Hi, our aerial robotics group wants a quadrotor with tilting rotors and a gripping hand, for perching experiments indoors. Hovering eats the battery, so it should come at a beam from the side (that's the manoeuvre we study), take hold, stop its rotors and hang below while it watches or works. Afterwards it has to take its own weight on the rotors while still hanging, and only then let go. The beams are a 24 mm round bar and a 20 mm square one. We'd build about two aircraft a year.

The hand should close fully within 1.5 seconds. A damaged finger should come off without cutting anything or rebuilding the rest. In flight we also want to carry a cordless drill in it, 1.5 kg. And once, as a static test, we'll hang 25 kg on the perched aircraft.

Keep it under 3 kg ready to fly, and within 750 × 600 mm in plan with the hand in any position, so that it fits our transport box. Three minutes of hover on a pack is enough. It runs on 22.2 V six-cell packs, or on our bench lead, which has an XT60 plug. It carries our computer board (82 × 58 mm, holes on 75 × 51, 12 V) and markers for the motion capture. The pilot's switch or a lost radio link must stop the rotors without opening the hand. If it drifts into a flat wall, the frame should touch before the blades do.

---

**Three weights to design for**

The aircraft at 2.6 kg weighs 25.5 N. With the drill it weighs 40 N, and the extra 1.5 kg sits at the far end of the nose. In the static test the hand holds 27.6 kg, or 271 N. The first weight is what the tilted rotors must take over from the bar, the second sizes their thrust, and the third sizes the fingers.

**A hand in front of the blades**

A hand on top would have to rise to the beam from below, not come at it from the side. A hand underneath would have to balance the aircraft on the bar. So the hand sits on the nose, and the aircraft hangs nose-up.

The bar lies across the whole front, level with the propellers, so reach matters. The hubs stand 200 mm out on diagonal arms, 141 mm ahead of the centre. The 9-inch blades reach 260 mm ahead at the worst tilt. The palm's rubber pad ends at 293 mm, which leaves 33 mm even with the bar pressed against it, and 15 mm to the guard posts' caps.

Two 20 mm square booms carry the hand. With one boom, the test load would pass 52 mm from its axis at the hand end: 271 N × 52 mm = 14 N m, or 31 MPa on a section modulus of 458 mm³. A second boom 27 mm above shares that, and gives the hand drive a seat.

**One servo for three fingers**

Two fingers close from one side and one from the other, 20.5 mm apart, so they pass between each other. Three servos would weigh 246 g against 82 g for one. One servo with rigidly coupled fingers would stall on the first finger to touch. Instead, the three flexor tendons end at the corners of a floating plate, which the drive wire pulls through a ball joint. The plate leans when one finger stops, and the others go on. A second plate, without a ball joint, does the same for opening.

Each finger has three joints with a tendon radius of 4.95 mm. A 90° closure takes 3 × 4.95 × π/2 = 23.3 mm of tendon. On a drum of 7.5 mm radius that is 178°, and through 2:1 gears 356° at the servo. That leaves 4° of one turn, or 0.2 mm of wire. The stretch must be measured, and the drum enlarged if it is more, or the absolute encoder can lose the hand's position. At 300°/s it takes 1.2 s.

The servo is limited to 0.45 N m. That gives 0.45 × 2 / 0.0075 = 120 N in the wire, 40 N per finger and 0.2 N m per joint. The limit also keeps the pinion's side load near 37 N, where the servo allows 40 N. The drive sits close to the centre plates, to keep weight off the nose.

**Tendons, pulleys and links**

Four passive tendons per finger cross between neighbouring joints and keep the three angles equal. The pulleys have 9 mm roots. Steel rope would be bent too sharply there, so the tendons are 0.9 mm HMPE braid, which breaks at 1,300 N in a splice. The larger drum can take 1 mm steel rope, which breaks at 600 N.

The pulleys are anodised 7075 aluminium. Hexagons key each one into its link, and its ends turn in bronze bushes. Tendon friction on these fixed pulleys helps to hold the load.

Each link is a printed PLA core between two side plates, milled from the same aluminium as the pulleys. Tendons end on 4 mm steel posts, which pass through the core and 1 mm into each plate. If the lone finger takes half the test load, I estimate 760 N in one tendon. With plates of PLA too, a post would bear on about 4.8 mm, or 19 mm²: 760 / 19 = 40 MPa on average, against about 45 MPa for PLA. The bushes' seats are loaded harder: with an even share I estimate 600 N on the worst one, or 600 / (11 × 1.5) = 36 MPa. But the pushes from both sides of the bar must balance, so without friction the lone finger does take half, and its seat sees 54 MPa. That is too much for PLA, while the aluminium yields near 500 MPa. Even if one plate took a whole tendon, it would see 760 / (4 × 1) = 190 MPa. The plates' 33 cm³ weigh about 50 g more than in PLA.

**Rotors that can lift a hanging aircraft**

Nose-up, the thrust must point along the body. At any tilt short of 90° all four rotors also push the aircraft sideways off the bar, so the range is ±90°. The arms stand at 45°, so each rotor then needs 25.5 / (4 × cos 45°) = 9.0 N. The 56 A limit allows all four together 13.4 N each.

With the drill, the centre of mass moves to 132 mm ahead. Flying level, each front rotor gives 40.2 × (141 + 132) / 283 / 2 = 19.4 N. The rear pair is left with under 1 N each, so this load has to be flown hand-up.

The rotor's axis crosses the tilt axis, so thrust asks no torque of the small tilt servo. Two 17 × 26 × 5 bearings carry the motor yoke. The thrust acts 29 mm beyond their middle, which makes 0.7 N m, and fast tilting at full speed adds an estimated gyroscopic moment of 0.9 N m, so 1.6 N m in all. With the bearings' centres 5 mm apart, that is 320 N on each.

**Frame and guards**

Two 2 mm plates, 30 mm apart, clamp the arms and the lower boom. Plates and tubes are phenolic laminate, which saws and routes easily and does not conduct beneath the boards. An arm weighs 33 g; in aluminium it would weigh twice that. Full thrust gives 24 N × 123 mm / 458 mm³ = 6.4 MPa at the root. Stiffness is the trade-off: the arm bends about 0.5 mm at 7 GPa. Carbon-fibre tube of the same size would be several times stiffer and fits the same clamps.

Posts above and legs below each arm end guard the blades. The posts end 166 mm above the centre, where blades reach 159 mm at the worst tilt. The legs end 78 mm below it, against 74 mm.

**Two a year: no tooling**

Every shape that needs sockets, clamps or gear teeth is printed. The hand's prints are PLA for stiffness; the frame's clamps and motor mounts are PETG, which stands more heat. Bearing seats are finished on the mill, since a print alone won't hold a press fit. Tubes are sawn, the square ones also drilled, the centre plates routed, the fingers' side plates milled, the palm's pad cut from sheet, and pulleys, bushes and the ball turned. Servos, motors, propellers, speed controller, battery and bearings are bought.

**Leads, and a stop that keeps the grip**

Motor leads run inside the arms, leave through a side slot and reach the motor in a free loop of 21 mm radius, which takes up the tilt. Servo leads run outside under ties. One XT60 inlet takes the pack or the bench lead.

The receiver holds open a gate in the four motor signals. The switch or a lost link shuts it, while the hand servo keeps its 12 V.

**Assembly and changing a finger**

The battery and power board go on the lower plate first, then the arms and lower boom in their clamps, then the top plate. The speed controller and flight board go on and come off from above. The hand drive and the hand follow, and the propellers go on only after a test of the motor stop.

Each finger is built flat on its left side plates. Its flexor and extensor hang on cross pins in the floating plates. To change a finger, its set screws in the plates are loosened, the pins are punched out, and the palm cover and the finger's own screws are removed; no tendon is cut.

**Against the brief**

Three changes named below, a pawl on the drum, a narrower opening plate and narrower tabs on the centre plates, are not yet in the model that follows; all hold up its release.

- Bars: met for the round one, not shown for the square one. The 24 mm bar rests on all three middle links at 80° of curl. Full closure leaves 26 × 24 mm over a bare palm, where the 20 mm bar would have 4 to 6 mm of play. So a 6 mm rubber pad is glued to the palm cover, 22 mm wide to lie between the closed fingertips, and pierced over the cover's screws. That leaves 24 − 6 = 18 mm and so grips the 20 mm bar, whose hold is to be tested; the 24 mm bar still clears the pad by 2 mm. To hang, the hand turns a quarter round the bar, and the square one is 28 mm over its corners: how far the hand must open for that has to be worked out.
- Closing in 1.5 s: 1.2 s at the servo's no-load speed; to be tested under load.
- Finger change: met.
- Hanging with rotors stopped: missed without power. While the hand servo stays powered, I estimate that its normal limit holds 11 kg with an even share, or 11 / 1.5 = 7 kg with half on the lone finger. Without power the aircraft can fall, so a sprung pawl must lock the drum, lifted only to let go, by a small actuator or by hand. Its place, its release and teeth that carry the static test's torque on a printed drum still have to be worked out.
- Taking its weight before release: thrust is sufficient; the manoeuvre is to be tested.
- Drill in flight: not shown. An estimated 53 A of the 56 A allowed leaves little for control, so thrust and current must be measured on one clamped arm, and stronger fuses and plugs fitted if they fall short; control with lightly loaded rear rotors is to be tested. We need your drill's shape to work out its hold and its distance from the blades. The drill must be gripped near its centre of mass: with that about 25 mm further out, the rear rotors carry nothing in level flight.
- 25 kg static test: missed on paper. The aluminium side plates bear the load even with half of it on the lone finger, but the servo would have to be raised to about 1.2 N m, which overloads its shaft sideways. The pawl must hold the drum in the servo's place. The floating plate pulls all three fingers alike, so with half the load on one instead of a third the drum takes 1.2 × 2 × 1.5 = 3.6 N m, or 480 N in a wire that breaks at 600 N; this counts on tendon friction, which must first be measured on one finger. The printed cage and drive bracket still have to be calculated for these forces.
- Mass under 3 kg: met, about 2.6 kg, with an allowance for the pawl.
- Plan size: met, about 655 × 560 mm of the 750 × 600 allowed.
- Three minutes of hover: not shown. With 0.5 A for the computer, 1.3 Ah × 0.8 / 19.5 A = 3.2 min, too close on an estimated current; to be tested, with a larger pack if it falls short.
- Supply, computer and markers: met, with the XT60 inlet, a shelf drilled 75 × 51 mm, a 12 V converter and three markers.
- Rotor stop: provided; to be tested before the propellers go on.
- Flat wall: the frame touches first, by 16 mm at the worst tilt; bumps are to be tested. Arms 20 mm shorter would hold posts and legs 20 × cos 45° = 14 mm further in, and leave only 2 mm. A thin beam can still reach the blades between the posts, so it must fly inside a net, with everyone outside.

Two more points need care. Blade tips sweep 119 mm about the tilt centre. The top plate's tabs lie 123 mm from it, and the opening plate's corner, the boom saddle and the battery 125 mm, which leaves about 4 and 6 mm, to be checked by hand. Blades bend in flight, so a safe clearance is missed for now: the bending of blade and arm at full thrust has to be measured, on one arm clamped behind a screen, and the tabs and the opening plate narrowed by that much. If the saddle and the battery are then too near, the tilt units must move out along the arms. The phenolic arms need a vibration test before free flight.

design.py (build123d, millimetres) builds the pieces and their assembly, and ends with product, the parts list, where each made piece names the folder of its shop programs. Its other words: bodies: what moves as one, the first standing still; joins: how the copies of a body hold; joints: a tree, each at 0 in the pose drawn; couples: gears, screws, belts and cables; cables: drawn only; order: each copy with the way it comes from, and how far; show: about six seconds of the product at work; stands: false if it is held, hung or bolted down; mounted: what a wall, door or bench holds; carries: the load of its use; yearly: how many are made in a year; spec: the ratings, loads, sizes and flows of such a product; drives: what moves each axis; tools: tool points with their payload; balances: it walks, flies, swims or balances. Part 1 of 3:

FILE: design.py
"""Tilt-rotor quadrotor with a three-fingered perching hand, hanging from a 24 mm bar."""
import math
from collections import defaultdict

from build123d import *


# ---- Pose. Aircraft frame: x toward the hand, z along the thrust. Hand frame: z out of the palm, x toward the booms.
HEIGHT = 330                        # aircraft centre above the floor
CURL = 80                           # every finger joint, from straight
CURL_MAX = 90
TILTS = (40, 0, 0, -40)             # the four rotors, from upright
TILT_MAX = 90
BAR_D, BAR_WALL, BAR_LENGTH = 24, 1.5, 420

# ---- Fits and holes
SLIP = 0.15                         # on each side of what goes into a printed socket
SPLIT = 1                           # half the gap between two clamp halves
M2_CLEAR, M2_PILOT, M2_CBORE, M2_NUT_AF = 2.2, 1.7, 4.2, 4.3
M3_CLEAR, M3_PILOT, M3_NUT_AF = 3.3, 2.5, 5.7
INSERT_D, INSERT_LENGTH, INSERT_HOLE = 4, 5, 8          # M3 heat-set insert, drawn without its knurl
LEAD_IN, BEARING_PRESS = 0.4, 0.06

# ---- Fingers. Link frame: x along the link, y toward the grip, z along the joint.
PITCH, TIP_LENGTH, LINK_R, TIP_R = 40, 30, 7, 2
CORE_Z, SIDE_Z, CHEEK_Z = 4, 6, 8   # half widths of core, side plates and cheeks
CHEEK_R, END_PLAY, SWEEP_R, PLATE_SHORT = 13.5, 0.2, 7.3, 4.5  # a side plate ends short of the next pivot
KNUCKLE_Z = 5.5                     # a side plate is thinner where a cheek lies over it
LUG_LENGTH, LUG_HEIGHT = 9, 2
PIVOT_RINGS, RING_W, RING_DEPTH = (5, 8.4), 0.5, 0.15           # round each pivot, on the outside
BUSH_BORE, BUSH_D, BUSH_LENGTH, BUSH_PRESS = 6, 11, 1.5, 0.04   # bronze, in a blind seat of each cheek
BUSH_Z, PIVOT_CHAMFER = KNUCKLE_Z + END_PLAY, 0.3
STUB_D, STUB_Z = BUSH_BORE - 0.1, BUSH_Z + BUSH_LENGTH - END_PLAY       # the pulley's own axle ends
PULLEY_D, PULLEY_ROOT, GROOVE_W, PLANE_Z = 11, 9, 1.85, 2.45    # three tendon planes
KEY_AF = 9                          # hexagons fix each pulley in its link
MILL_R = 0.8                        # inner corners of the side plates' milled pockets
SHEAVE_D, SHEAVE_W, SHEAVE_GROOVE, SHEAVE_BORE = 13, 3, 1.3, 3.1        # turns the extensor at the palm's free end
PIN_D, PIN_LENGTH = 3, 14           # the sheave's axle
TENDON_D = 0.9                      # pre-stretched HMPE braid (Dyneema SK99) that breaks at 1,600 N, 1,300 N in a splice
DRIVE_WIRE_D = 1                    # 7x49 stainless rope that breaks at 600 N, made for drums of 15 diameters
TENDON_R = (PULLEY_ROOT + TENDON_D) / 2
PULLEY_ROOM = PULLEY_D / 2 + SLIP
ANCHOR_D, ANCHOR_LENGTH = 4, 10     # steel posts, through the core and into both side plates, on which the tendons end
ANCHOR_HOLE = 4.15
EYE_R, EYE_LENGTH = ANCHOR_D / 2 + TENDON_D + 2 * SLIP, 7
CHANNEL_D, SLOT_W, SLOT_FLOOR, POCKET_WAIST = 1.6, 1.3, 1.4, 2.3        # tendon ways
SLEEVE_D, SLEEVE_SEAT, SLEEVE_LENGTH = 2.4, 2.5, 4              # crimp sleeves of the drive wires
SET_SCREW_D, SET_SCREW, SET_SCREW_PILOT = 1.6, 4, 1.35          # M1.6 x 4, in half a diameter of wall all round
SET_SCREW_X, TIP_SET_SCREW_X, SET_SCREW_Z = 12.5, (17.5, 21), CORE_Z - SET_SCREW_D      # where they enter the links
PINCH = ANCHOR_D / 2 + TENDON_D + SET_SCREW
LINK_SCREWS = ((10, 0), (PITCH - 10, 0))
TIP_SCREW, TIP_ANCHOR = (25, 0), (12.5, 0)
PALM_SCREWS = ((12, -2.5), (PITCH - 12, 2.5))
PALM_MOUNTS, COVER_SCREW_X = (16.5, 27), 22                     # clear of the columns and the posts
FINGER_Y = 20.5
FINGERS = ((-1, -FINGER_Y), (1, 0), (-1, FINGER_Y))             # side of the palm, place along the bar
PALM_W = 2 * (FINGER_Y + CHEEK_Z)
COVER_T = 2
PAD_W, PAD_T, PAD_HOLE_D = 22, 6, 5 # rubber on the cover, between the closed fingertips

# ---- Cage and differential, in the hand frame
CAGE_T, CAGE_TOP, CAGE_FLOOR = 3, -LINK_R, -63
COLUMN_D, COLUMN_WALL, COLUMN_X, COLUMN_Y, COLUMN_TOP = 10, 1, 14, 23, -12
COLUMN_SOCKET_D, COLUMN_SOCKET_H = 14, 9
STAY_W, STAY_X, STAY_Y = 7, -6.5, 33.5
STAY_LENGTH = CAGE_TOP - CAGE_T - CAGE_FLOOR
FLOOR_X, FLOOR_Y = -25, 30
FLEXOR_X, EXTENSOR_X = PITCH / 2 - TENDON_R, PITCH / 2 + TENDON_R
CLOSE_X, OPEN_X = -FLEXOR_X / 3, EXTENSOR_X / 3                 # centroids of the two plates
PULL = 3 * math.radians(TENDON_R)                               # tendon travel for one degree of curl
TOGGLE_D, TOGGLE_LENGTH, TOGGLE_HOLE = 2, 8, 2.05               # a pin across each corner of the plates carries the tendon's eye
PLATE_T, PLATE_RIM, PLATE_NOSE = 5.5, TOGGLE_D / 2 + TENDON_D + SET_SCREW, 2.2
CLOSE_Z, OPEN_Z = -21 - PULL * CURL, -93 + PULL * CURL          # their upper faces
BALL_D, BALL_RISE, BALL_PLAY, BALL_FLAT = 14, 1.5, 0.15, 6
DOME_R, DOME_H, DOME_MOUTH, DOME_EAR_R, DOME_EAR_T = 9.5, 8, 10.4, 12, 2
SPARE_HOLE = (12.5, 22)             # beside each screw of the cap: radius, and degrees on
OPEN_HOLE_D, OPEN_BAY = 14, 10
OPEN_WAIST = 27                     # the opening plate's width across that hole, whose two walls carry the lone extensor
OPEN_Y = 16.5                       # the outer extensors close in to their plate, whose corners stay clear of the blades
ADJUSTER_LENGTH, ADJUSTER_BORE, ADJUSTER_BOSS, ADJUSTER_TIP = 16, 1.2, 1.5, 2   # M3 screw that tensions the loop
WIRE_HOLE_D, BALL_SWING = 1.5, 30

# ---- Booms and their clamps
TUBE, TUBE_WALL = 20, 1
BOOM_X0, BOOM_LENGTH, BOOM_PITCH = 56, 200, 27
BOOM_SLOT_X, BOOM_SLOT = 183, (18, 6, -1)
REACH, HAND_Z = 278, 73.5           # palm centre in the aircraft frame
UPPER_BOOM_X = HAND_Z - BOOM_PITCH  # in the hand frame
CLAMP_Y, BOLT_Y = 18, 14
CLAMP_Z, CLAMP_BOLT_Z = (-53, -22), (-48.5, -26.5)
CAGE_CLAMP_X, SPACER_X, END_CAP_X, FOOT_CAP_X = (32, 44), (46, 69.5), (71.5, 87.5), (46, 60)
RING_Z, FOOT_Z = (-44.5, -35.5), (-66, -54.5)
NUT_DEPTH = 2.5
PEG_D, PEG_H, PEG_HOLE = 4.7, 1.4, 5    # pegs in the clamps locate the tubes
BOOM_BOLT_X, SADDLE_LENGTH = (66, 93, 120), 11

# ---- Hand drive, in the aircraft frame
MODULE, PINION_TEETH, WHEEL_TEETH, FLANK, HELIX, BACKLASH = 2, 13, 26, 22.5, 25, 0.5
GEAR_Z, GEAR_W, GEAR_CHAMFER = 83, 14, 1.2
PINION_X, PINION_Y = 53, -12
GEAR_SPAN = MODULE * (PINION_TEETH + WHEEL_TEETH) / 2
DRUM_X = PINION_X + math.sqrt(GEAR_SPAN ** 2 - PINION_Y ** 2)
MESH_ANGLE = math.degrees(math.atan2(-PINION_Y, DRUM_X - PINION_X))
HAND_SERVO, HAND_SERVO_Z, HAND_SERVO_HOLES = (28.5, 46.5, 34), 46, (22, 40)     # Dynamixel XH430 case
HAND_HORN_D, HAND_HORN_T, HAND_HORN_PCD = 20.5, 2, 16                           # its horn
HAND_HORN_Z = HAND_SERVO_Z + HAND_SERVO[2] + HAND_HORN_T
DRUM_ROOT, DRUM_FLANGE, OPEN_GROOVE_Z, CLOSE_GROOVE_Z = 14, 16.6, 65.3, 72
DRUM_BORE = 5.2                     # for the M5 bolt that is its shaft
DRUM_R = (DRUM_ROOT + DRIVE_WIRE_D) / 2
SLEEVE_OFFSET = 4.5
BIG_BEARING, SMALL_BEARING = (17, 26, 5), (5, 13, 4)            # 6803 and 695
NECK_BEARING_Z, FOOT_BEARING_Z = 77, 55
TOWER_R, BRACKET_X0, BRACKET_Y, BRACKET_TOP = 16.5, 38, 24, 42

# ---- Centre plates and arms. Arm frame: x out along the arm.
PLATE_GAP, CARBON_T = 30, 2
DECK_Z = PLATE_GAP / 2 + CARBON_T   # upper face of the top plate
TAB_X, TAB_W, TAB_ROOT, CORNER_X, CORNER_W, PLATE_R = 128, 44, 72, 77, 34, 6
CENTRE_HOLE_D = 36
PLATE_SLOTS = ((0, 91, 46, 16, 0), (0, 53, 42, 11, 90), (45, 49, 28, 10, 0))    # bearing, radius, length, width, turn
TONGUE_H, TONGUE_TAPER = 1.6, 10    # tongues of the clamps stand in these slots
PLATE_HOLE_X = (39, *BOOM_BOLT_X)
PLATE_HOLE_D = 3.2
STACK = 30.5                        # standard hole square of speed controllers
ARM_ANGLES = (45, 135, 225, 315)
ARM_X0, ARM_LENGTH, ARM_SLOT_X, ARM_SLOT = 54, 320, 200, (52, 8, 1)
ROOT_X, ROOT_BOLT_X, ROOT_BOLT_Y, ROOT_Y = (50, CORNER_X), (57, 69), 14.5, 18.5
TIE_X, TIE_W, TIE_T, TIE_RISE = (88, 228, 292), 3.6, 1, 3.6

# ---- Tilt units
ROTOR_X, TILT_Z = 200, 40
HOUSING_X, HOUSING_Y, HOUSING_WALL, HOUSING_FOOT_X = (137.5, 176), 16.5, 2, 168
HOUSING_BOLT_X = (143, 163)
TILT_SERVO, TILT_SERVO_TOP = (23, 20, 34), 9.5                                  # Dynamixel XC330 case
TILT_SERVO_X = HOUSING_X[0] + HOUSING_WALL
TILT_SERVO_HOLES, TILT_HORN_D, TILT_HORN_T, TILT_HORN_PCD = (8, -22.5), 16, 3, 12
TILT_HORN_X = TILT_SERVO_X + TILT_SERVO[0] + TILT_HORN_T
TILT_BEARINGS_X = [HOUSING_X[1] - n * BIG_BEARING[2] for n in (2, 1)]           # a pair of 6803
WINDOW_X, WINDOW_Z, WINDOW, SIDE_HOLE = 151, 30, (14, 7), (162, 38)
YOKE_PLAY, HORN_SCREW_SINK = 0.3, 2
YOKE_X, YOKE_T, DISH_R, DISH_Z, DISH_T, RIM_H, RIM_T = 177, 4, 21, 22, 4, 3, 2.2
MOTOR_D, MOTOR_H, MOTOR_HOLES = 35, 36, (19, 25)                # 2814 outrunner
ADAPTER_H, PROP_D, PROP_PITCH, HUB_D, HUB_H, TIP_SWEEP = 6, 228.6, 114.3, 16, 9, 6      # 9 x 4.5 inch
BLADE = ((5, 9), (14, 12), (28, 19), (45, 24), (65, 24), (85, 20), (102, 13), (111, 7), (114, 2))   # radius, chord
PLUG_X, SPARE_X = 264, 312
MOTOR_PLUG, BUS_PLUG, XT60, XT60_HALF = (26, 20, 8), (9, 9.5, 3.8), (24, 16, 8), (16, 16, 8)

# ---- Posts and legs
POST_X, FITTING_LENGTH, FITTING_EAR_Y = 361, 26, 21
POST_D, POST_Z, POST_LENGTH, POST_SOCKET_D, POST_SOCKET_TOP = 20, 16, 140, 26, 45
LEG_D, LEG_Z, LEG_LENGTH, LEG_SOCKET_D, LEG_SOCKET_END = 12, -13, 65, 17, -33
MAST_D, MAST_Z, MAST_LENGTH, MAST_SOCKET_D, MAST_SOCKET_TOP, MAST_FOOT_T = 16, 25, 135, 22, 60, 5
ROUND_WALL = 1
CAP_TOP = 166
POST_CAP, MAST_CAP = (134, 24, 46, 8), (146, 20, 32, 5)         # sleeve's end, pad's length, width and height
MARKER_D, MARKER_RISE, MARKER_PAD = 15, 16, (20, 2.5)

# ---- Electrics
PCB_T, TRAY_H = 1.6, 6
POWER_BOARD, FLIGHT_BOARD, FLIGHT_HOLES, BOARD_R = 62, 60, 52, 3
POWER_Z, ESC_Z = -PLATE_GAP / 2 + TRAY_H, DECK_Z + TRAY_H
ESC = (45, 41)                      # four in one
MOUNT_Z, MOUNT_T, MOUNT_BOSS, DAMPER_T = 37, 3, 7, 2
FLIGHT_Z = MOUNT_Z + MOUNT_T + MOUNT_BOSS + DAMPER_T
POWER_PADS = {"inlet": -6, "esc": 6}                            # x of each pair of solder holes
POWER_PAD_Y, POWER_HOLE_D = {1: -2.5, -1: -10.5}, 3.75          # y of plus and of minus
MAIN_FUSE_Y = (4.7, 12)             # under the board, in the lower plate's centre hole
ESC_PLUG_Y = 66                     # the speed controller's XT60 lies on the top plate
POWER_OUTLETS = {"servos": (-7, 26.5), "computer": (7, 26.5)}   # soldered 12 V leads
OUTLET_PITCH, OUTLET_HOLE_D = 4.2, 1.6
FLIGHT_SOCKETS = {"tilt 1": (14, 25), "tilt 2": (-14, 25), "tilt 3": (-14, -25), "tilt 4": (14, -25), "power": (0, 22.5),
                  "hand": (25, 10), "esc": (25, -10), "computer": (-25, -10), "receiver": (0, -25)}
SHELF_TOP, SHELF_T, SPACER_H, COLLAR_SCREW = 76, 3, 4, 6
COMPUTER, COMPUTER_HOLES = (58, 82), (51, 75)
BATTERY, BATTERY_X, STRAP_X, STRAP_W = (100, 40, 26), -92, -112, 16
LEAD_STRAP_X = -88                  # holds the folded power leads in flight
INLET_PLUG, BATTERY_PLUG, FLOOR_RUN = (-176, -104), (-176, -66), 30             # x, z where each XT60 hangs
LEAD_D, RELIEF_X, RELIEF_W = 4, -PLATE_HOLE_X[0], 2.5           # 12 AWG, and the tie that takes its pull
PHASE_D = 2.3                       # 14 AWG in PTFE
LOOP_D, LOOP_R = 5, 21              # a motor's three leads in their sleeve, and the free loop that takes the tilt
RECEIVER, RECEIVER_Y = (30, 18, 7), -100


# ================================================================ Features

CUT = Mode.SUBTRACT
ON_FLOOR = (Align.CENTER, Align.CENTER, Align.MIN)


def span(half):
    return (-half, half)


def block(x, y, z, mode=Mode.ADD):
    """A box between two values on each axis."""
    with Locations(tuple(sum(pair) / 2 for pair in (x, y, z))):
        Box(*(abs(pair[1] - pair[0]) for pair in (x, y, z)), mode=mode)


def boss(d, start, end, mode=Mode.ADD):
    """A cylinder from one point to another."""
    run = Vector(end) - Vector(start)
    with Locations(Plane(origin=start, z_dir=run)):
        Cylinder(d / 2, run.length, align=ON_FLOOR, mode=mode)


def bore(d, start, end):
    boss(d, start, end, CUT)


def seat(d, mouth, floor):
    """A bore with a lead-in at its mouth."""
    bore(d, mouth, floor)
    with Locations(Plane(origin=mouth, z_dir=Vector(floor) - Vector(mouth))):
        Cone(d / 2 + LEAD_IN, d / 2, LEAD_IN, align=ON_FLOOR, mode=CUT)


def peg(root, direction):
    """Stands on a clamp's seat, and enters a hole in the tube's wall."""
    with Locations(Plane(origin=root, z_dir=direction)):
        Cone(PEG_D / 2, PEG_D / 2 - 0.2, PEG_H, align=ON_FLOOR)


def outline(points, plane=Plane.XY, radius=0):
    """A polygon sketch on a plane, with round corners if a radius is given."""
    turning = sum(a[0] * b[1] - b[0] * a[1] for a, b in zip(points, [*points[1:], points[0]]))
    with BuildSketch(plane) as sketch:
        Polygon(*(points if turning > 0 else points[::-1]), align=None)
        if radius:
            fillet(sketch.vertices(), radius)
    return sketch.sketch


def both_sides(points):
    """Half an outline, completed by its mirror image in the x axis."""
    return [*points, *((x, -y) for x, y in reversed(points) if y)]


def turned(points, mode=Mode.ADD):
    """A solid of revolution about z, from (radius, z) points."""
    revolve(outline(points, Plane.XZ), Axis.Z, mode=mode)


def polar(radius, degrees):
    return (radius * math.cos(math.radians(degrees)), radius * math.sin(math.radians(degrees)))


def corners(x, y):
    return [(sx * x / 2, sy * y / 2) for sx, sy in ((1, 1), (-1, 1), (-1, -1), (1, -1))]


def heading(a, b):
    return math.degrees(math.atan2(b[1] - a[1], b[0] - a[0]))


def tangent(centre_x, point, side):
    """Where a tendon from the point meets the pulley at (centre_x, 0), on its grip side (1) or its back (-1)."""
    dx, dy = point[0] - centre_x, point[1]
    swing = math.degrees(math.acos(TENDON_R / math.hypot(dx, dy))) * side * math.copysign(1, dx)
    x, y = polar(TENDON_R, math.degrees(math.atan2(dy, dx)) + swing)
    return (centre_x + x, y)


# ================================================================ Fingers

CROSS_ANGLE = math.degrees(math.asin(2 * TENDON_R / PITCH))
# Tendon ends of each core: pulley's x, side of the pulley, post, plane, and where the set screw enters.
# The left plane (1) and the flexor carry the load. These and the extensor are spliced to length on a jig, with an eye at each end.
# The right plane's return tendons have one eye; they are drawn tight and hitched round the palm's or the tip's post.
# A set screw presses each eye or hitch against its steel post.
BASE_ENDS = [(PITCH, plane, LINK_SCREWS[0], plane, (SET_SCREW_X, -plane * LINK_R)) for plane in (1, -1)]
MIDDLE_ENDS = [(0, -plane, LINK_SCREWS[1], plane, (PITCH - SET_SCREW_X, plane * LINK_R)) for plane in (1, -1)]
TIP_ENDS = [*((0, -plane, TIP_SCREW, plane, (TIP_SET_SCREW_X[1], LINK_R)) for plane in (1, -1)),
            *((0, side, TIP_ANCHOR, 0, (TIP_SET_SCREW_X[0], side * LINK_R)) for side in (1, -1))]
PALM_ENDS = [(PITCH, plane, PALM_SCREWS[0], plane, (PALM_SCREWS[0][0], LINK_R)) for plane in (1, -1)]
PALM_BEND = (PALM_SCREWS[1][0] + 0.6, PALM_SCREWS[1][1] - (ANCHOR_D + TENDON_D) / 2)    # the carrying tendon passes under the nearer post
POCKET_Y = TENDON_R + SLOT_W / 2


def tendon_way(end):
    """The points of a tendon from its post to its pulley."""
    centre_x, side, post, plane, _ = end
    points = [post, PALM_BEND] if end == PALM_ENDS[0] else [post]
    return [Vector(*point) for point in (*points, tangent(centre_x, points[-1], side))]


def set_screw_line(end):
    """The point of the post's axis that a set screw aims at, and the mouth of its hole."""
    _, _, post, plane, mouth = end
    return Vector(*post, plane * SET_SCREW_Z), Vector(*mouth, plane * SET_SCREW_Z)


def straight_way(start, stop):
    """A tendon's slot between two points, in a sketch."""
    with BuildSketch() as slot:
        with Locations((start + stop) / 2):
            SlotCenterToCenter((stop - start).length, SLOT_W, rotation=heading(tuple(start), tuple(stop)))
    return slot.sketch


def tendon_slots(ends):
    """For each end, room for its eye and a slot to its pulley, open to the side plate."""
    for end in ends:
        points, face = tendon_way(end), end[3]
        along = (points[1] - points[0]).normalized()
        across = Vector(-along.Y, along.X)
        with BuildSketch(Plane.XY.offset(face * SLOT_FLOOR)) as slot:
            with Locations(points[0]):
                Circle(EYE_R)
            throat = points[0] + along * EYE_LENGTH
            Polygon(*((p.X, p.Y) for p in (points[0] - across * EYE_R, throat - across * SLOT_W / 2, throat + across * SLOT_W / 2, points[0] + across * EYE_R)), align=None)
            for start, stop in zip(points, points[1:]):
                add(straight_way(start, stop))
        extrude(slot.sketch, face * (CORE_Z - SLOT_FLOOR), mode=CUT)


def set_screw_holes(ends):
    for post, mouth in map(set_screw_line, ends):
        bore(SET_SCREW_PILOT, mouth + (mouth - post).normalized(), post + (mouth - post).normalized() * ANCHOR_D / 2)


def lug(x, way):
    """The straightening stop on a link's back, with its face at x."""
    back = -LINK_R - LUG_HEIGHT
    return outline([(x, 1 - LINK_R), (x, back), (x + way * (LUG_LENGTH - LUG_HEIGHT), back), (x + way * LUG_LENGTH, -LINK_R),
                    (x + way * LUG_LENGTH, 1 - LINK_R)])


def sweep_room(x, plane=Plane.XY):
    """What the neighbouring link sweeps at the joint at x, between straight and fully closed."""
    with BuildSketch(plane) as room:
        with Locations((x, 0)):
            Circle(SWEEP_R)
            Rectangle(2 * SWEEP_R, 2 * SWEEP_R, align=(Align.CENTER, Align.MIN))
    return room.sketch


def pulley_room():
    with BuildSketch() as room:
        Circle(PULLEY_ROOM)
        Rectangle(2 * PULLEY_ROOM, 2 * SWEEP_R, align=(Align.CENTER, Align.MIN))
    return room.sketch


def post_holes(points, z=CORE_Z):
    for x, y in points:
        bore(ANCHOR_HOLE, (x, y, -z), (x, y, z))


def make_link_core():
    with BuildPart() as core:
        block((0, PITCH), span(LINK_R), span(CORE_Z))
        for x, way in ((0, 1), (PITCH, -1)):
            extrude(lug(x, way), CORE_Z, both=True)
        extrude(pulley_room(), CORE_Z, both=True, mode=CUT)
        extrude(sweep_room(PITCH), CORE_Z, both=True, mode=CUT)
        waisted = both_sides([(0, POCKET_Y), (PITCH / 2, POCKET_WAIST), (PITCH, POCKET_Y)])
        for side in (1, -1):
            # Flexor and extensor run straight. In a pocket of each face one passive tendon ends, and one crosses over its eye.
            bore(CHANNEL_D, (0, side * TENDON_R, 0), (PITCH, side * TENDON_R, 0))
            extrude(outline(waisted, Plane.XY.offset(side * SLOT_FLOOR)), side * (CORE_Z - SLOT_FLOOR), mode=CUT)
        post_holes(LINK_SCREWS)
        set_screw_holes([*BASE_ENDS, *MIDDLE_ENDS])
    return core.part


def make_tip_core():
    with BuildPart() as core:
        block((0, TIP_LENGTH), span(LINK_R), span(CORE_Z))
        fillet(core.edges().filter_by(Axis.Z).group_by(Axis.X)[-1], TIP_R)
        extrude(lug(0, 1), CORE_Z, both=True)
        extrude(pulley_room(), CORE_Z, both=True, mode=CUT)
        with BuildSketch() as pocket:       # the eyes of flexor and extensor go in from the pulley's side
            add(outline(both_sides([(0, POCKET_Y), (TIP_ANCHOR[0], EYE_R)])))
            with Locations(TIP_ANCHOR):
                Circle(EYE_R)
        extrude(amount=GROOVE_W / 2, both=True, mode=CUT)
        tendon_slots(TIP_ENDS[:2])
        for end in TIP_ENDS[:2]:            # where a slot runs over the pocket, it opens into it
            with BuildSketch():
                add(straight_way(*tendon_way(end)))
                add(pocket.sketch, mode=Mode.INTERSECT)
            extrude(amount=end[3] * SLOT_FLOOR, mode=CUT)
        post_holes([TIP_ANCHOR, TIP_SCREW])
        set_screw_holes(TIP_ENDS)
    return core.part


def make_palm_core():
    with BuildPart() as core:
        with BuildSketch():
            Circle(LINK_R)
            Rectangle(PITCH, 2 * LINK_R, align=(Align.MIN, Align.CENTER))
        extrude(amount=CORE_Z, both=True)
        block((PITCH - LUG_LENGTH, PITCH), (-LINK_R - LUG_HEIGHT, -LINK_R), span(CORE_Z))
        extrude(sweep_room(PITCH), CORE_Z, both=True, mode=CUT)
        # The extensor crosses the palm, and turns down round a sheave in the free end.
        block(span(LINK_R), span(LINK_R), span(SHEAVE_W / 2 + 2 * END_PLAY), CUT)
        seat(PIN_D + SLIP, (0, 0, -CORE_Z), (0, 0, CORE_Z))
        bore(CHANNEL_D, (*tangent(0, (PITCH / 2, 0), 1), 0), (*tangent(PITCH, (PITCH / 2, 0), -1), 0))
        bore(CHANNEL_D, (PITCH - TENDON_R, 0, 0), (PITCH - TENDON_R, -LINK_R - LUG_HEIGHT, 0))
        tendon_slots(PALM_ENDS)
        post_holes(PALM_SCREWS)
        set_screw_holes(PALM_ENDS)
        for x in PALM_MOUNTS:
            bore(M2_PILOT, (x, -LINK_R, 0), (x, -2, 0))
        bore(M2_PILOT, (COVER_SCREW_X, LINK_R, 0), (COVER_SCREW_X, 2, 0))
    return core.part


def knuckle():
    """A side plate's round end: it passes under the cheek, and is keyed on the pulley."""
    extrude(sweep_room(0, Plane.XY.offset(KNUCKLE_Z)), SIDE_Z - KNUCKLE_Z, mode=CUT)
    with BuildSketch(Plane.XY.offset(CORE_Z)) as key:
        RegularPolygon(KEY_AF / 2 + SLIP, 6, major_radius=False)
        fillet(key.vertices(), MILL_R)
    extrude(key.sketch, KNUCKLE_Z - CORE_Z, mode=CUT)


def side_plate(length):
    with BuildSketch(Plane.XY.offset(CORE_Z)) as plate:
        Circle(LINK_R)
        Rectangle(length, 2 * LINK_R, align=(Align.MIN, Align.CENTER))
    return plate.sketch


def rings(x, diameters):
    for d in diameters:
        with BuildSketch(Plane.XY.offset(CHEEK_Z)) as ring:
            with Locations((x, 0)):
                Circle((d + RING_W) / 2)
                Circle((d - RING_W) / 2, mode=CUT)
        extrude(ring.sketch, -RING_DEPTH, mode=CUT)


def clevis():
    """Room for the next link's knuckle under the cheek, and the blind seat of the bush."""
    extrude(sweep_room(PITCH, Plane.XY.offset(CORE_Z)), BUSH_Z - CORE_Z, mode=CUT)
    block((PITCH - PLATE_SHORT, PITCH + SWEEP_R), span(SWEEP_R), (CORE_Z, BUSH_Z), CUT)
    bore(BUSH_D, (PITCH, 0, BUSH_Z), (PITCH, 0, BUSH_Z + BUSH_LENGTH))
    rings(PITCH, PIVOT_RINGS)


def bolt_holes(points):
    for x, y in points:
        bore(M2_CLEAR, (x, y, CORE_Z), (x, y, CHEEK_Z))


POST_SEAT_Z = ANCHOR_LENGTH / 2 + SLIP


def make_link_side_left():
    with BuildPart() as side:
        extrude(side_plate(PITCH - PLATE_SHORT), SIDE_Z - CORE_Z)
        chamfer(side.edges().group_by(Axis.Z)[-1].filter_by(Axis.X), LEAD_IN)
        knuckle()
        with BuildSketch(Plane.XY.offset(KNUCKLE_Z)):
            with Locations((PITCH, 0)):
                Circle(CHEEK_R)
                Rectangle(CHEEK_R, 2 * LINK_R, align=(Align.MAX, Align.CENTER), mode=Mode.INTERSECT)
                Circle(LINK_R)
        extrude(amount=CHEEK_Z - KNUCKLE_Z)
        chamfer(side.edges().group_by(Axis.Z)[-1], LEAD_IN)
        clevis()
        post_holes(LINK_SCREWS, POST_SEAT_Z)
        bolt_holes(LINK_SCREWS)
        with BuildSketch(Plane.XY.offset(SIDE_Z)) as pocket:            # takes the bolt's head, or keeps its nut from turning
            with Locations(LINK_SCREWS[1]):
                RegularPolygon(M2_NUT_AF / 2, 6, major_radius=False, rotation=30)
            fillet(pocket.vertices(), MILL_R)
        extrude(amount=CHEEK_Z - SIDE_Z, mode=CUT)
    return side.part


def make_tip_side_left():
    with BuildPart() as side:
        extrude(side_plate(TIP_LENGTH), SIDE_Z - CORE_Z)
        fillet(side.edges().filter_by(Axis.Z).group_by(Axis.X)[-1], TIP_R)
        chamfer(side.edges().group_by(Axis.Z)[-1], LEAD_IN)
        knuckle()
        post_holes([TIP_ANCHOR, TIP_SCREW], POST_SEAT_Z)
        bolt_holes([TIP_SCREW])
    return side.part


def make_palm_side_left():
    with BuildPart() as side:
        with BuildSketch(Plane.XY.offset(CORE_Z)):
            with Locations((PITCH / 2, 0)):
                SlotCenterToCenter(PITCH, 2 * LINK_R)
        extrude(amount=CHEEK_Z - CORE_Z)
        chamfer(side.edges().group_by(Axis.Z)[-1], LEAD_IN)
        clevis()
        seat(PIN_D + SLIP, (0, 0, CORE_Z), (0, 0, PIN_LENGTH / 2 + SLIP))
        rings(0, PIVOT_RINGS[:1])
        post_holes(PALM_SCREWS, POST_SEAT_Z)
        bolt_holes(PALM_SCREWS)
    return side.part


def mirrored(piece, plane=Plane.XY):
    with BuildPart() as other:
        add(piece)
        mirror(about=plane, mode=Mode.REPLACE)
    return other.part


def make_link_side_right():
    return mirrored(make_link_side_left())


def make_tip_side_right():
    return mirrored(make_tip_side_left())


def make_palm_side_right():
    return mirrored(make_palm_side_left())


def groove(z, width, rim):
    """A tendon's groove in a turned outline."""
    return [(rim, z - width / 2), (PULLEY_ROOT / 2, z - width / 2), (PULLEY_ROOT / 2, z + width / 2), (rim, z + width / 2)]


def make_joint_pulley():
    """Capstan and pivot in one: it is keyed in its own link, and its ends turn in the cheeks of the link before."""
    rim, stub = PULLEY_D / 2, STUB_D / 2
    end = [(rim, CORE_Z), (stub, CORE_Z), (stub, STUB_Z - PIVOT_CHAMFER), (stub - PIVOT_CHAMFER, STUB_Z), (0, STUB_Z)]
    with BuildPart() as pulley:
        turned([*((r, -z) for r, z in reversed(end)), *(point for z in (-PLANE_Z, 0, PLANE_Z) for point in groove(z, GROOVE_W, rim)), *end])
        with BuildSketch(Plane.XY.offset(CORE_Z), Plane.XY.offset(-KNUCKLE_Z)):
            RegularPolygon(KEY_AF / 2, 6, major_radius=False)
        extrude(amount=KNUCKLE_Z - CORE_Z)
    return pulley.part


def make_pivot_bush():
    with BuildPart() as bush:
        Cylinder((BUSH_D + BUSH_PRESS) / 2, BUSH_LENGTH, align=ON_FLOOR)
        chamfer(bush.edges().group_by(Axis.Z)[-1], PIVOT_CHAMFER)
        Hole(BUSH_BORE / 2)
    return bush.part


def make_palm_sheave():
    hub, rim, half = SHEAVE_BORE / 2, SHEAVE_D / 2, SHEAVE_W / 2
    with BuildPart() as sheave:
        turned([(hub, -half), (rim, -half), *groove(0, SHEAVE_GROOVE, rim), (rim, half), (hub, half)])
    return sheave.part


# ================================================================ Palm and cage, in the hand frame

COLUMNS = [(COLUMN_X, side * COLUMN_Y) for side in (1, -1)]
STAYS = [(STAY_X, side * STAY_Y) for side in (1, -1)]
FLEXORS = [(side * FLEXOR_X, y) for side, y in FINGERS]
EXTENSORS = [(-side * EXTENSOR_X, y * OPEN_Y / FINGER_Y) for side, y in FINGERS]       # at the cage's floor and the opening plate
COVER_SCREWS = [(side * (COVER_SCREW_X - PITCH / 2), y) for side, y in FINGERS]
PALM_KEYS = [(side * (PALM_SCREWS[0][0] - PITCH / 2), y + z) for side, y in FINGERS for z in span(SET_SCREW_Z)]
MOUNT_SCREWS = [(side * (x - PITCH / 2), y) for side, y in FINGERS for x in PALM_MOUNTS]
FOOT_BOLT_Z = FOOT_Z[1] - 4.5


def make_palm_cover():
    with BuildPart() as cover:
        block(span(PITCH / 2 - 1), span(PALM_W / 2 - 1), (LINK_R, LINK_R + COVER_T))
        for side, y in FINGERS:
            block((side * (PITCH / 2 - SWEEP_R), side * PITCH), (y - CHEEK_Z - 0.5, y + CHEEK_Z + 0.5), (0, PITCH), CUT)
        with Locations(*((x, y, LINK_R + COVER_T) for x, y in COVER_SCREWS)):
            CounterSinkHole(M2_CLEAR / 2, 2.3, counter_sink_angle=90)
        with Locations(*((x, y, LINK_R + COVER_T) for x, y in PALM_KEYS)):
            Hole(M2_CLEAR / 2)      # for the key to the palm's set screws
    return cover.part


def make_palm_pad():
    """Takes up the square bar's play; the cover's screws and the keys pass through it."""
    top = LINK_R + COVER_T + PAD_T
    with BuildPart() as pad:
        block(span(PAD_W / 2), span(PALM_W / 2 - 1), (LINK_R + COVER_T, top))
        with Locations(*((x, y, top) for x, y in COVER_SCREWS)):
            Hole(PAD_HOLE_D / 2)
        with Locations(*((x, y, top) for x, y in PALM_KEYS)):
            Hole(M2_CLEAR / 2)
    return pad.part


def stay_ears():
    with BuildSketch() as ears:
        with Locations((STAY_X, 0)):
            SlotCenterToCenter(2 * STAY_Y, STAY_W + 1, rotation=90)
    return ears.sketch


def make_palm_mount():
    underside = CAGE_TOP - CAGE_T
    with BuildPart() as mount:
        with BuildSketch(Plane.XY.offset(underside)):
            RectangleRounded(PITCH, PALM_W, 2)
            add(stay_ears())
        extrude(amount=CAGE_T)
        for x, y in COLUMNS:
            boss(COLUMN_SOCKET_D, (x, y, CAGE_TOP), (x, y, underside - COLUMN_SOCKET_H))
            seat(COLUMN_D + 2 * SLIP, (x, y, underside - COLUMN_SOCKET_H), (x, y, COLUMN_TOP))
        for side, y in FINGERS:     # each finger's lug keys into a notch
            block((side * (PITCH / 2 - LUG_LENGTH - SLIP), side * PITCH), (y - CORE_Z - SLIP, y + CORE_Z + SLIP), (underside, 0), CUT)
            block((side * (PITCH / 2 - 4), side * PITCH), (y - CHEEK_Z - 1, y + CHEEK_Z + 1), (underside, 0), CUT)
        for x, y in MOUNT_SCREWS:
            bore(M2_CLEAR, (x, y, CAGE_TOP), (x, y, underside))
        with Locations(*((x, y, CAGE_TOP) for x, y in STAYS)):
            Hole(M3_CLEAR / 2)
    return mount.part


def boom_room(x, z):
    """The seat of a square boom that runs along z with its centre at x."""
    block((x - TUBE / 2, x + TUBE / 2), span(TUBE / 2 + SLIP), z, CUT)


def cross_bolts(x, heights, nuts=False):
    for z in heights:
        for y in span(BOLT_Y):
            bore(M3_CLEAR, (x[0], y, z), (x[1], y, z))
            if nuts:
                with BuildSketch(Plane.YZ.offset(x[0])) as pocket:
                    with Locations((y, z)):
                        RegularPolygon(M3_NUT_AF / 2, 6, major_radius=False)
                extrude(pocket.sketch, NUT_DEPTH, mode=CUT)
                bore(M3_NUT_AF + 1, (x[0], y, z), (x[0] - 6, y, z))


def make_cage_floor():
    x0 = CAGE_CLAMP_X[0]
    with BuildPart() as floor:
        with BuildSketch(Plane.XY.offset(CAGE_FLOOR)):
            add(outline(both_sides([(x0 + 4, CLAMP_Y - 2), (x0, FLOOR_Y - 4), (COLUMN_X + 6, FLOOR_Y + 1), (FLOOR_X, FLOOR_Y)]), radius=3))
            add(stay_ears())
            with Locations((FLOOR_X, 0)):
                RectangleRounded(7, 9, 2, mode=CUT)
        extrude(amount=-CAGE_T)
        block(CAGE_CLAMP_X, span(CLAMP_Y), FOOT_Z)
        boom_room(UPPER_BOOM_X, FOOT_Z)
        cross_bolts(CAGE_CLAMP_X, [FOOT_BOLT_Z], nuts=True)
        for x, y in COLUMNS:
            boss(COLUMN_SOCKET_D, (x, y, CAGE_FLOOR), (x, y, CAGE_FLOOR + COLUMN_SOCKET_H))
            seat(COLUMN_D + 2 * SLIP, (x, y, CAGE_FLOOR + COLUMN_SOCKET_H), (x, y, CAGE_FLOOR))
        with Locations(*((x, y, CAGE_FLOOR) for x, y in [*STAYS, *EXTENSORS[::2], (CLOSE_X, 0)])):
            Hole(M3_CLEAR / 2)
        with Locations((OPEN_X, 0, CAGE_FLOOR)):
            Hole(3.5)               # clears the opening wire's end
    return floor.part


def make_cage_clamp():
    x0, x1 = CAGE_CLAMP_X
    ring = COLUMN_SOCKET_D / 2
    with BuildPart() as clamp:
        block(CAGE_CLAMP_X, span(CLAMP_Y), CLAMP_Z)
        with BuildSketch(Plane.XY.offset(RING_Z[0])):
            add(outline(both_sides([(x1, CLAMP_Y), (x0 + 4, COLUMN_Y + 2), (COLUMN_X, COLUMN_Y + ring), (COLUMN_X, COLUMN_Y - ring), (x0 - 5, 4)])))
            with Locations(*COLUMNS):
                Circle(ring)
        extrude(amount=RING_Z[1] - RING_Z[0])
        boom_room(UPPER_BOOM_X, CLAMP_Z)
        peg((UPPER_BOOM_X - TUBE / 2, 0, sum(CLAMP_Z) / 2), (1, 0, 0))
        cross_bolts(CAGE_CLAMP_X, CLAMP_BOLT_Z, nuts=True)
        for x, y in COLUMNS:
            seat(COLUMN_D + 2 * SLIP, (x, y, RING_Z[1]), (x, y, RING_Z[0]))
        with Locations(*((EXTENSOR_X, y, RING_Z[1]) for y in span((FINGER_Y + OPEN_Y) / 2))):
            Hole(M3_CLEAR / 2)
    return clamp.part


def boom_block(x, z, booms, bolts):
    with BuildPart() as piece:
        block(x, span(CLAMP_Y), z)
        chamfer(piece.edges().filter_by(Axis.X), 0.6)
        for centre in booms:
            boom_room(centre, z)
        cross_bolts(x, bolts)
    return piece.part


def make_boom_spacer():
    return boom_block(SPACER_X, CLAMP_Z, (UPPER_BOOM_X, HAND_Z), CLAMP_BOLT_Z)


def make_boom_end_cap():
    with BuildPart() as cap:
        add(boom_block(END_CAP_X, CLAMP_Z, (HAND_Z,), CLAMP_BOLT_Z))
        peg((HAND_Z + TUBE / 2, 0, sum(CLAMP_Z) / 2), (-1, 0, 0))
    return cap.part


def make_boom_foot_cap():
    return boom_block(FOOT_CAP_X, FOOT_Z, (UPPER_BOOM_X,), [FOOT_BOLT_Z])


def make_stay():
    with BuildPart() as stay:
        with BuildSketch():
            RectangleRounded(STAY_W, STAY_W, 2)
        extrude(amount=STAY_LENGTH)
        bore(INSERT_D, (0, 0, 0), (0, 0, INSERT_HOLE))
        bore(INSERT_D, (0, 0, STAY_LENGTH), (0, 0, STAY_LENGTH - INSERT_HOLE))
    return stay.part


def round_tube(d, wall, length):
    with BuildPart() as tube:
        with BuildSketch():
            Circle(d / 2)
            Circle(d / 2 - wall, mode=CUT)
        extrude(amount=length)
    return tube.part


def make_column():
    return round_tube(COLUMN_D, COLUMN_WALL, COLUMN_TOP - CAGE_FLOOR)


# ================================================================ Differential: each plate has its upper face at z = 0

def outward(point, centre_x):
    return Vector(point[0] - centre_x, point[1], 0).normalized()


def triangle(wires, centre_x, flanks=()):
    """A triangle round three wires, each corner cut square to its set screw; its sides go through the flank points."""
    points = [Vector(*point) for point in flanks]
    for wire in wires:
        out = outward(wire, centre_x)
        nose, across = Vector(*wire) + out * PLATE_RIM, Vector(-out.Y, out.X) * PLATE_NOSE
        points += [nose - across, nose + across]
    points.sort(key=lambda p: math.atan2(p.Y, p.X - centre_x))
    return outline([(p.X, p.Y) for p in points], radius=1.5)


def corner(wire, centre_x):
    """The middle of a corner's pin: x outward, z along the pin."""
    out = outward(wire, centre_x)
    return Plane((*wire, -PLATE_T / 2), out, Vector(-out.Y, out.X) * (1 if wire[1] >= 0 else -1))


def corner_anchors(wires, centre_x):
    """A tendon's eye hangs in a slot on a cross pin, and a set screw holds it there."""
    for wire in wires:
        pin = corner(wire, centre_x)
        with BuildSketch() as slot:
            with Locations(wire):
                SlotOverall(TOGGLE_D + 2 * (TENDON_D + SLIP), SLOT_W, rotation=heading((centre_x, 0), wire))
        extrude(slot.sketch, -PLATE_T, mode=CUT)
        bore(TOGGLE_HOLE, pin.origin - pin.z_dir * TOGGLE_LENGTH, pin.origin + pin.z_dir * TOGGLE_LENGTH)
        bore(SET_SCREW_PILOT, pin.origin + pin.x_dir * PLATE_RIM, pin.origin)


DOME_EARS = [outward(wire, CLOSE_X) * DOME_EAR_R for wire in FLEXORS]


def make_closing_plate():
    with BuildPart() as plate:
        extrude(triangle(FLEXORS, CLOSE_X), -PLATE_T)
        with Locations((CLOSE_X, 0, BALL_RISE)):
            Sphere(BALL_D / 2 + BALL_PLAY, mode=CUT)
            Hole(DOME_MOUTH / 2)
        corner_anchors(FLEXORS, CLOSE_X)
        spares = [Vector(polar(SPARE_HOLE[0], heading((CLOSE_X, 0), wire) + SPARE_HOLE[1])) for wire in FLEXORS]
        with Locations(*(hole + Vector(CLOSE_X, 0) for hole in (*DOME_EARS, *spares))):
            Hole(M2_PILOT / 2)
    return plate.part


def make_socket_cap():
    with BuildPart() as cap:
        with Locations((0, 0, BALL_RISE)):
            Sphere(DOME_R)
        block(span(DOME_R), span(DOME_R), (0, DOME_H), Mode.INTERSECT)
        with BuildSketch():
            for ear in DOME_EARS:
                SlotCenterPoint((ear.X * 0.75, ear.Y * 0.75), (ear.X, ear.Y), 5)
        extrude(amount=DOME_EAR_T)
        with Locations((0, 0, BALL_RISE)):
            Sphere(BALL_D / 2 + BALL_PLAY, mode=CUT)
        bore(BALL_D + 2 * BALL_PLAY + SLIP, (0, 0, 0), (0, 0, BALL_RISE))
        Hole(DOME_MOUTH / 2)
        with Locations(*DOME_EARS):
            Hole(M2_CLEAR / 2)
    return cap.part


def make_ball():
    with BuildPart() as ball:
        Sphere(BALL_D / 2)
        block(span(BALL_D), span(BALL_D), span(BALL_FLAT), Mode.INTERSECT)
        with Locations((0, 0, BALL_FLAT)):
            CounterBoreHole(WIRE_HOLE_D / 2, SLEEVE_SEAT / 2, BALL_FLAT)       # the drive wire's sleeve seats at the centre
    return ball.part


def make_opening_plate():
    chord = 2 * (OPEN_Y - 1.5)
    radius = (chord ** 2 / 4 + OPEN_BAY ** 2) / (2 * OPEN_BAY)
    with BuildPart() as plate:
        extrude(triangle(EXTENSORS, OPEN_X, [(CLOSE_X, y) for y in span(OPEN_WAIST / 2)]), -PLATE_T)
        with Locations((EXTENSOR_X + PLATE_RIM - OPEN_BAY + radius, 0, 0)):
            Hole(radius)
        with Locations((CLOSE_X, 0, 0)):
            Hole(OPEN_HOLE_D / 2)
        chamfer(plate.edges().group_by(Axis.Z)[0] + plate.edges().group_by(Axis.Z)[-1], LEAD_IN)
        boss(2 * INSERT_D, (OPEN_X, 0, 0), (OPEN_X, 0, ADJUSTER_BOSS))
        with Locations((OPEN_X, 0, ADJUSTER_BOSS)):
            CounterBoreHole(M3_CLEAR / 2, INSERT_D / 2, INSERT_LENGTH)          # the wire pulls the insert onto its floor
        corner_anchors(EXTENSORS, OPEN_X)
    return plate.part


# ================================================================ Hand drive, at its height in the aircraft frame

def gear_outline(teeth):
    """Involute teeth, the first on the x axis."""
    pitch = MODULE * teeth / 2
    base, tip, root = pitch * math.cos(math.radians(FLANK)), pitch + MODULE, pitch - 1.25 * MODULE

    def involute(r):
        return math.degrees(math.sqrt((r / base) ** 2 - 1) - math.acos(base / r))

    first = max(base, root + 0.2)
    half = 90 / teeth - math.degrees(BACKLASH / 4 / pitch) + involute(pitch)
    flank = [(r, half - involute(r)) for r in (first + (tip - first) * k / 4 for k in range(5))]
    with BuildSketch() as sketch:
        with BuildLine():
            for k in range(teeth):
                at, foot = 360 * k / teeth, flank[0][1]
                Line(polar(root, at - foot), polar(first, at - foot))
                Spline(*(polar(r, at - a) for r, a in flank))
                Line(polar(tip, at - flank[-1][1]), polar(tip, at + flank[-1][1]))
                Spline(*(polar(r, at + a) for r, a in reversed(flank)))
                Line(polar(first, at + foot), polar(root, at + foot))
                Line(polar(root, at + foot), polar(root, at + 360 / teeth - foot))
        make_face()
    return sketch.face()


def herringbone(teeth, hand):
    """A double helical gear whose apex lies in the middle of the face."""
    twist = hand * math.degrees(GEAR_W / 2 * math.tan(math.radians(HELIX)) / (MODULE * teeth / 2))
    middle = Plane.XY.offset(GEAR_Z + GEAR_W / 2)
    twisted = Solid.extrude_linear_with_rotation(middle * gear_outline(teeth), middle.origin, (0, 0, GEAR_W / 2), twist)
    rim, top = MODULE * (teeth / 2 + 1), GEAR_Z + GEAR_W
    with BuildPart() as upper:
        add(twisted)
        turned([(rim + 1, top - GEAR_CHAMFER - 0.5), (rim + 1, top + 0.5), (rim - 2 * GEAR_CHAMFER - 1, top + 0.5)], CUT)      # eases the teeth's ends
    return [upper.part, upper.part.mirror(middle)]


HORN_SCREWS = [polar(HAND_HORN_PCD / 2, 90 * k) for k in range(4)]


def make_pinion():
    halves = herringbone(PINION_TEETH, 1)
    with BuildPart() as pinion:
        add(halves)
        boss(HAND_HORN_D - 0.5, (0, 0, HAND_HORN_Z), (0, 0, GEAR_Z))
        with Locations((0, 0, GEAR_Z + GEAR_W)):
            Hole(4)                 # pilots on the horn's boss
            with Locations(*HORN_SCREWS):
                Hole(M2_CLEAR / 2)
    return pinion.part


def make_drum_wheel():
    halves = herringbone(WHEEL_TEETH, -1)
    root, flange, neck = DRUM_ROOT / 2, DRUM_FLANGE / 2, BIG_BEARING[0] / 2
    foot, top, flank = FOOT_BEARING_Z + SMALL_BEARING[2], NECK_BEARING_Z + BIG_BEARING[2], flange - root
    grooves = [point for z in (OPEN_GROOVE_Z, CLOSE_GROOVE_Z)
               for point in ((flange, z - 1.7 - flank), (root, z - 1.7), (root, z + 1.9), (flange, z + 1.9))]
    with BuildPart() as wheel:
        add(halves)
        turned([(0, foot), (3.7, foot), (3.7, foot + 2), (flange, foot + 2), *grooves, (flange, NECK_BEARING_Z - 1), (neck, NECK_BEARING_Z - 0.5),
                (neck, top), (neck + 1.25, top), (neck + 1.25, GEAR_Z), (0, GEAR_Z)])
        with Locations((0, 0, GEAR_Z + GEAR_W)):
            Hole(DRUM_BORE / 2)
            with PolarLocations(15.5, 6):
                Hole(4)
        for z, side in ((OPEN_GROOVE_Z, -1), (CLOSE_GROOVE_Z, 1)):              # each drive wire ends in a sleeve in the drum
            bore(WIRE_HOLE_D, (-root, side * SLEEVE_OFFSET, z), (root, side * SLEEVE_OFFSET, z))
            bore(SLEEVE_D + 2 * SLIP, (SLEEVE_LENGTH / 2, side * SLEEVE_OFFSET, z), (-flange, side * SLEEVE_OFFSET, z))
    return wheel.part


def saddle_legs(x, bolts):
    """Two legs astride the upper boom, with inserts from below."""
    for side in (1, -1):
        block(x, (side * (TUBE / 2 + SLIP), side * (CLAMP_Y - 0.5)), (DECK_Z + 0.5, DECK_Z + TUBE))
        for bolt_x in bolts:
            bore(INSERT_D, (bolt_x, side * BOLT_Y, DECK_Z), (bolt_x, side * BOLT_Y, DECK_Z + INSERT_HOLE + 1))

def make_drive_bracket():
    base, top, wall_x = DECK_Z + TUBE, NECK_BEARING_Z + BIG_BEARING[2], PINION_X + HAND_SERVO[0] / 2 + 0.25
    foot = FOOT_BEARING_Z + SMALL_BEARING[2]
    with BuildPart() as bracket:
        front = DRUM_X + TOWER_R
        extrude(outline(both_sides([(front, CLAMP_Y - 0.5), (wall_x + 12, CLAMP_Y - 0.5), (wall_x + 2, BRACKET_Y), (BRACKET_X0, BRACKET_Y)]),
                        Plane.XY.offset(base), 3), BRACKET_TOP - base)
        with BuildSketch(Plane.XY.offset(BRACKET_TOP)):     # a plinth brings the servo's horn close under the teeth
            with Locations((PINION_X, 0)):
                RectangleRounded(*HAND_SERVO[:2], 2.5)
        extrude(amount=HAND_SERVO_Z - BRACKET_TOP)
        saddle_legs((BOOM_BOLT_X[0] - 5, BOOM_BOLT_X[1] + 5), BOOM_BOLT_X[:2])
        peg((BOOM_BOLT_X[0], 0, base), (0, 0, -1))
        with BuildSketch(Plane.XY.offset(BRACKET_TOP)):
            with Locations((DRUM_X, 0)):
                Circle(TOWER_R - 0.1)
                Rectangle(DRUM_X - wall_x, 2 * TOWER_R, align=(Align.MAX, Align.CENTER))
        extrude(amount=top - BRACKET_TOP)
        # The drum's room opens toward the hand; a bearing seats above it and one below.
        with BuildSketch(Plane.XY.offset(foot + 1.5)):
            with Locations((DRUM_X + TOWER_R, 0)):
                SlotCenterToCenter(2 * TOWER_R, 21)
        extrude(amount=NECK_BEARING_Z - foot - 3.3, mode=CUT)
        bore(22.5, (DRUM_X, 0, top), (DRUM_X, 0, foot + 1.5))
        seat(BIG_BEARING[1] - BEARING_PRESS, (DRUM_X, 0, top), (DRUM_X, 0, NECK_BEARING_Z))
        bore(11, (DRUM_X, 0, top), (DRUM_X, 0, base))
        bore(18, (DRUM_X, 0, base), (DRUM_X, 0, FOOT_BEARING_Z - 2))
        seat(SMALL_BEARING[1] - BEARING_PRESS, (DRUM_X, 0, foot + 1.5), (DRUM_X, 0, FOOT_BEARING_Z))
        for z in (56, 68):          # tie holes for the servo's lead
            bore(3, (wall_x + 4, -TOWER_R, z), (wall_x + 4, TOWER_R, z))
        with Locations(*((PINION_X + x, y, HAND_SERVO_Z) for x, y in corners(*HAND_SERVO_HOLES))):
            Hole(1.4)
    return bracket.part


def make_boom_saddle():
    with BuildPart() as saddle:
        block(span(SADDLE_LENGTH / 2), span(CLAMP_Y - 0.5), (DECK_Z + TUBE, BRACKET_TOP))
        chamfer(saddle.edges().filter_by(Axis.X).group_by(Axis.Z)[-1], 3)
        saddle_legs(span(SADDLE_LENGTH / 2), [0])
        peg((0, 0, DECK_Z + TUBE), (0, 0, -1))
    return saddle.part


# ================================================================ Airframe

def plate_corners():
    """One quarter of the centre plate's edge, from the tab on +x to the tab on +y."""
    half = [(TAB_X, TAB_W / 2), (TAB_ROOT, TAB_W / 2), ((CORNER_X + CORNER_W / 2) / math.sqrt(2), (CORNER_X - CORNER_W / 2) / math.sqrt(2))]
    return [*half, *((y, x) for x, y in reversed(half))]


def plate_holes():
    """The screw holes of one quarter."""
    roots = [((x + y) / math.sqrt(2), (x - y) / math.sqrt(2)) for x in ROOT_BOLT_X for y in span(ROOT_BOLT_Y)]
    return [*((x, y) for y in span(BOLT_Y) for x in PLATE_HOLE_X), *roots, (STACK / 2, STACK / 2), (22.5, 0), *((27, y) for y in span(7))]


def quarters(points):
    return [point for x_dir, y_dir in ((1, 0), (0, 1), (-1, 0), (0, -1)) for point in ((x * x_dir - y * y_dir, x * y_dir + y * x_dir) for x, y in points)]


def make_centre_plate():
    with BuildPart() as plate:
        with BuildSketch():
            add(outline(quarters(plate_corners()), radius=PLATE_R))
            Circle(CENTRE_HOLE_D / 2, mode=CUT)
            for bearing, radius, length, width, turn in PLATE_SLOTS:
                with PolarLocations(radius, 4, start_angle=bearing):
                    SlotOverall(length, width, rotation=turn, mode=CUT)
        extrude(amount=CARBON_T)
        with Locations(*quarters(plate_holes())):
            Hole(PLATE_HOLE_D / 2)
    return plate.part


HOUSING_BOLTS = [(x, y) for x in HOUSING_BOLT_X for y in span(ROOT_BOLT_Y)]
EYE_X, EYE_Z = sum(HOUSING_BOLT_X) / 2, -PLATE_GAP / 2 - 6
ARM_PEGS = (sum(ROOT_BOLT_X) / 2, EYE_X, POST_X)
BOOM_PEGS = (*BOOM_BOLT_X, REACH + sum(CLAMP_Z) / 2)


def square_tube(x0, length, pegs, slot=None):
    """A square tube along x, drilled for the clamps' pegs; slot: (x, length, width, side in y)."""
    with BuildPart() as tube:
        with BuildSketch(Plane.YZ.offset(x0)):
            Rectangle(TUBE, TUBE)
            Rectangle(TUBE - 2 * TUBE_WALL, TUBE - 2 * TUBE_WALL, mode=CUT)
        extrude(amount=length)
        with Locations(*((x, 0, TUBE / 2) for x in pegs)):
            Hole(PEG_HOLE / 2)
        if slot:
            with BuildSketch(Plane.XZ):
                with Locations((slot[0], 0)):
                    SlotOverall(*slot[1:3])
            extrude(amount=-slot[3] * TUBE, mode=CUT)
    return tube.part


def make_arm():
    return square_tube(ARM_X0, ARM_LENGTH, ARM_PEGS, (ARM_SLOT_X, *ARM_SLOT))


def make_upper_boom():
    return square_tube(BOOM_X0, BOOM_LENGTH, BOOM_PEGS)


def make_lower_boom():
    return square_tube(BOOM_X0, BOOM_LENGTH, BOOM_PEGS, (BOOM_SLOT_X, *BOOM_SLOT))


CLAMP_H = PLATE_GAP / 2


def tube_room(x):
    """The seat of a square tube that runs along x, with a lead-in on each side of the split."""
    side, mouth = TUBE / 2 + SLIP, 2 * LEAD_IN
    half = [(TUBE / 2, side), (SPLIT + mouth, side), (SPLIT, side + mouth), (-SPLIT, side + mouth), (-SPLIT - mouth, side), (-TUBE / 2, side)]
    extrude(outline(both_sides(half), Plane((x[0], 0, 0), (0, 0, 1), (1, 0, 0))), x[1] - x[0], mode=CUT)


def tongue(slot):
    """Stands on a clamp's back, and locates it in a slot of the centre plate."""
    _, radius, length, width, _ = slot
    with BuildSketch(Plane.XY.offset(CLAMP_H)) as foot:
        with Locations((radius, 0)):
            SlotOverall(length - 2 * SLIP, width - 2 * SLIP)
    extrude(foot.sketch, TONGUE_H, taper=TONGUE_TAPER)


def make_root_block():
    x0, x1 = ROOT_X
    with BuildPart() as root:
        extrude(outline(both_sides([(x1, ROOT_Y - 3.5), (x1 - 3.5, ROOT_Y), (x0, ROOT_Y)]), Plane.XY.offset(SPLIT)), CLAMP_H - SPLIT)
        tongue(PLATE_SLOTS[2])
        split(bisect_by=Plane.YZ.offset(x0))
        tube_room((ARM_X0, x1))
        peg((ARM_PEGS[0], 0, TUBE / 2), (0, 0, -1))
        block((x0, ARM_X0), span(6), span(7), CUT)          # way for the motor leads
        with Locations(*((ROOT_BOLT_X[0], y, CLAMP_H) for y in span(ROOT_BOLT_Y))):
            Hole(M3_CLEAR / 2)
        with Locations(*((ROOT_BOLT_X[1], y, CLAMP_H) for y in span(ROOT_BOLT_Y))):     # the upper block has inserts here
            CounterBoreHole(M3_CLEAR / 2, INSERT_D / 2, INSERT_LENGTH)
    return root.part


def make_boom_clamp():
    x = (BOOM_BOLT_X[0] - SADDLE_LENGTH / 2, BOOM_BOLT_X[-1] + SADDLE_LENGTH / 2)
    with BuildPart() as clamp:
        block(x, span(ROOT_Y), (SPLIT, CLAMP_H))
        chamfer(clamp.edges().filter_by(Axis.Z), 1.5)
        tongue(PLATE_SLOTS[0])
        tube_room(x)
        peg((BOOM_BOLT_X[1], 0, TUBE / 2), (0, 0, -1))
        with Locations(*((bolt_x, y, CLAMP_H) for bolt_x in BOOM_BOLT_X for y in span(BOLT_Y))):
            Hole(M3_CLEAR / 2)
    return clamp.part
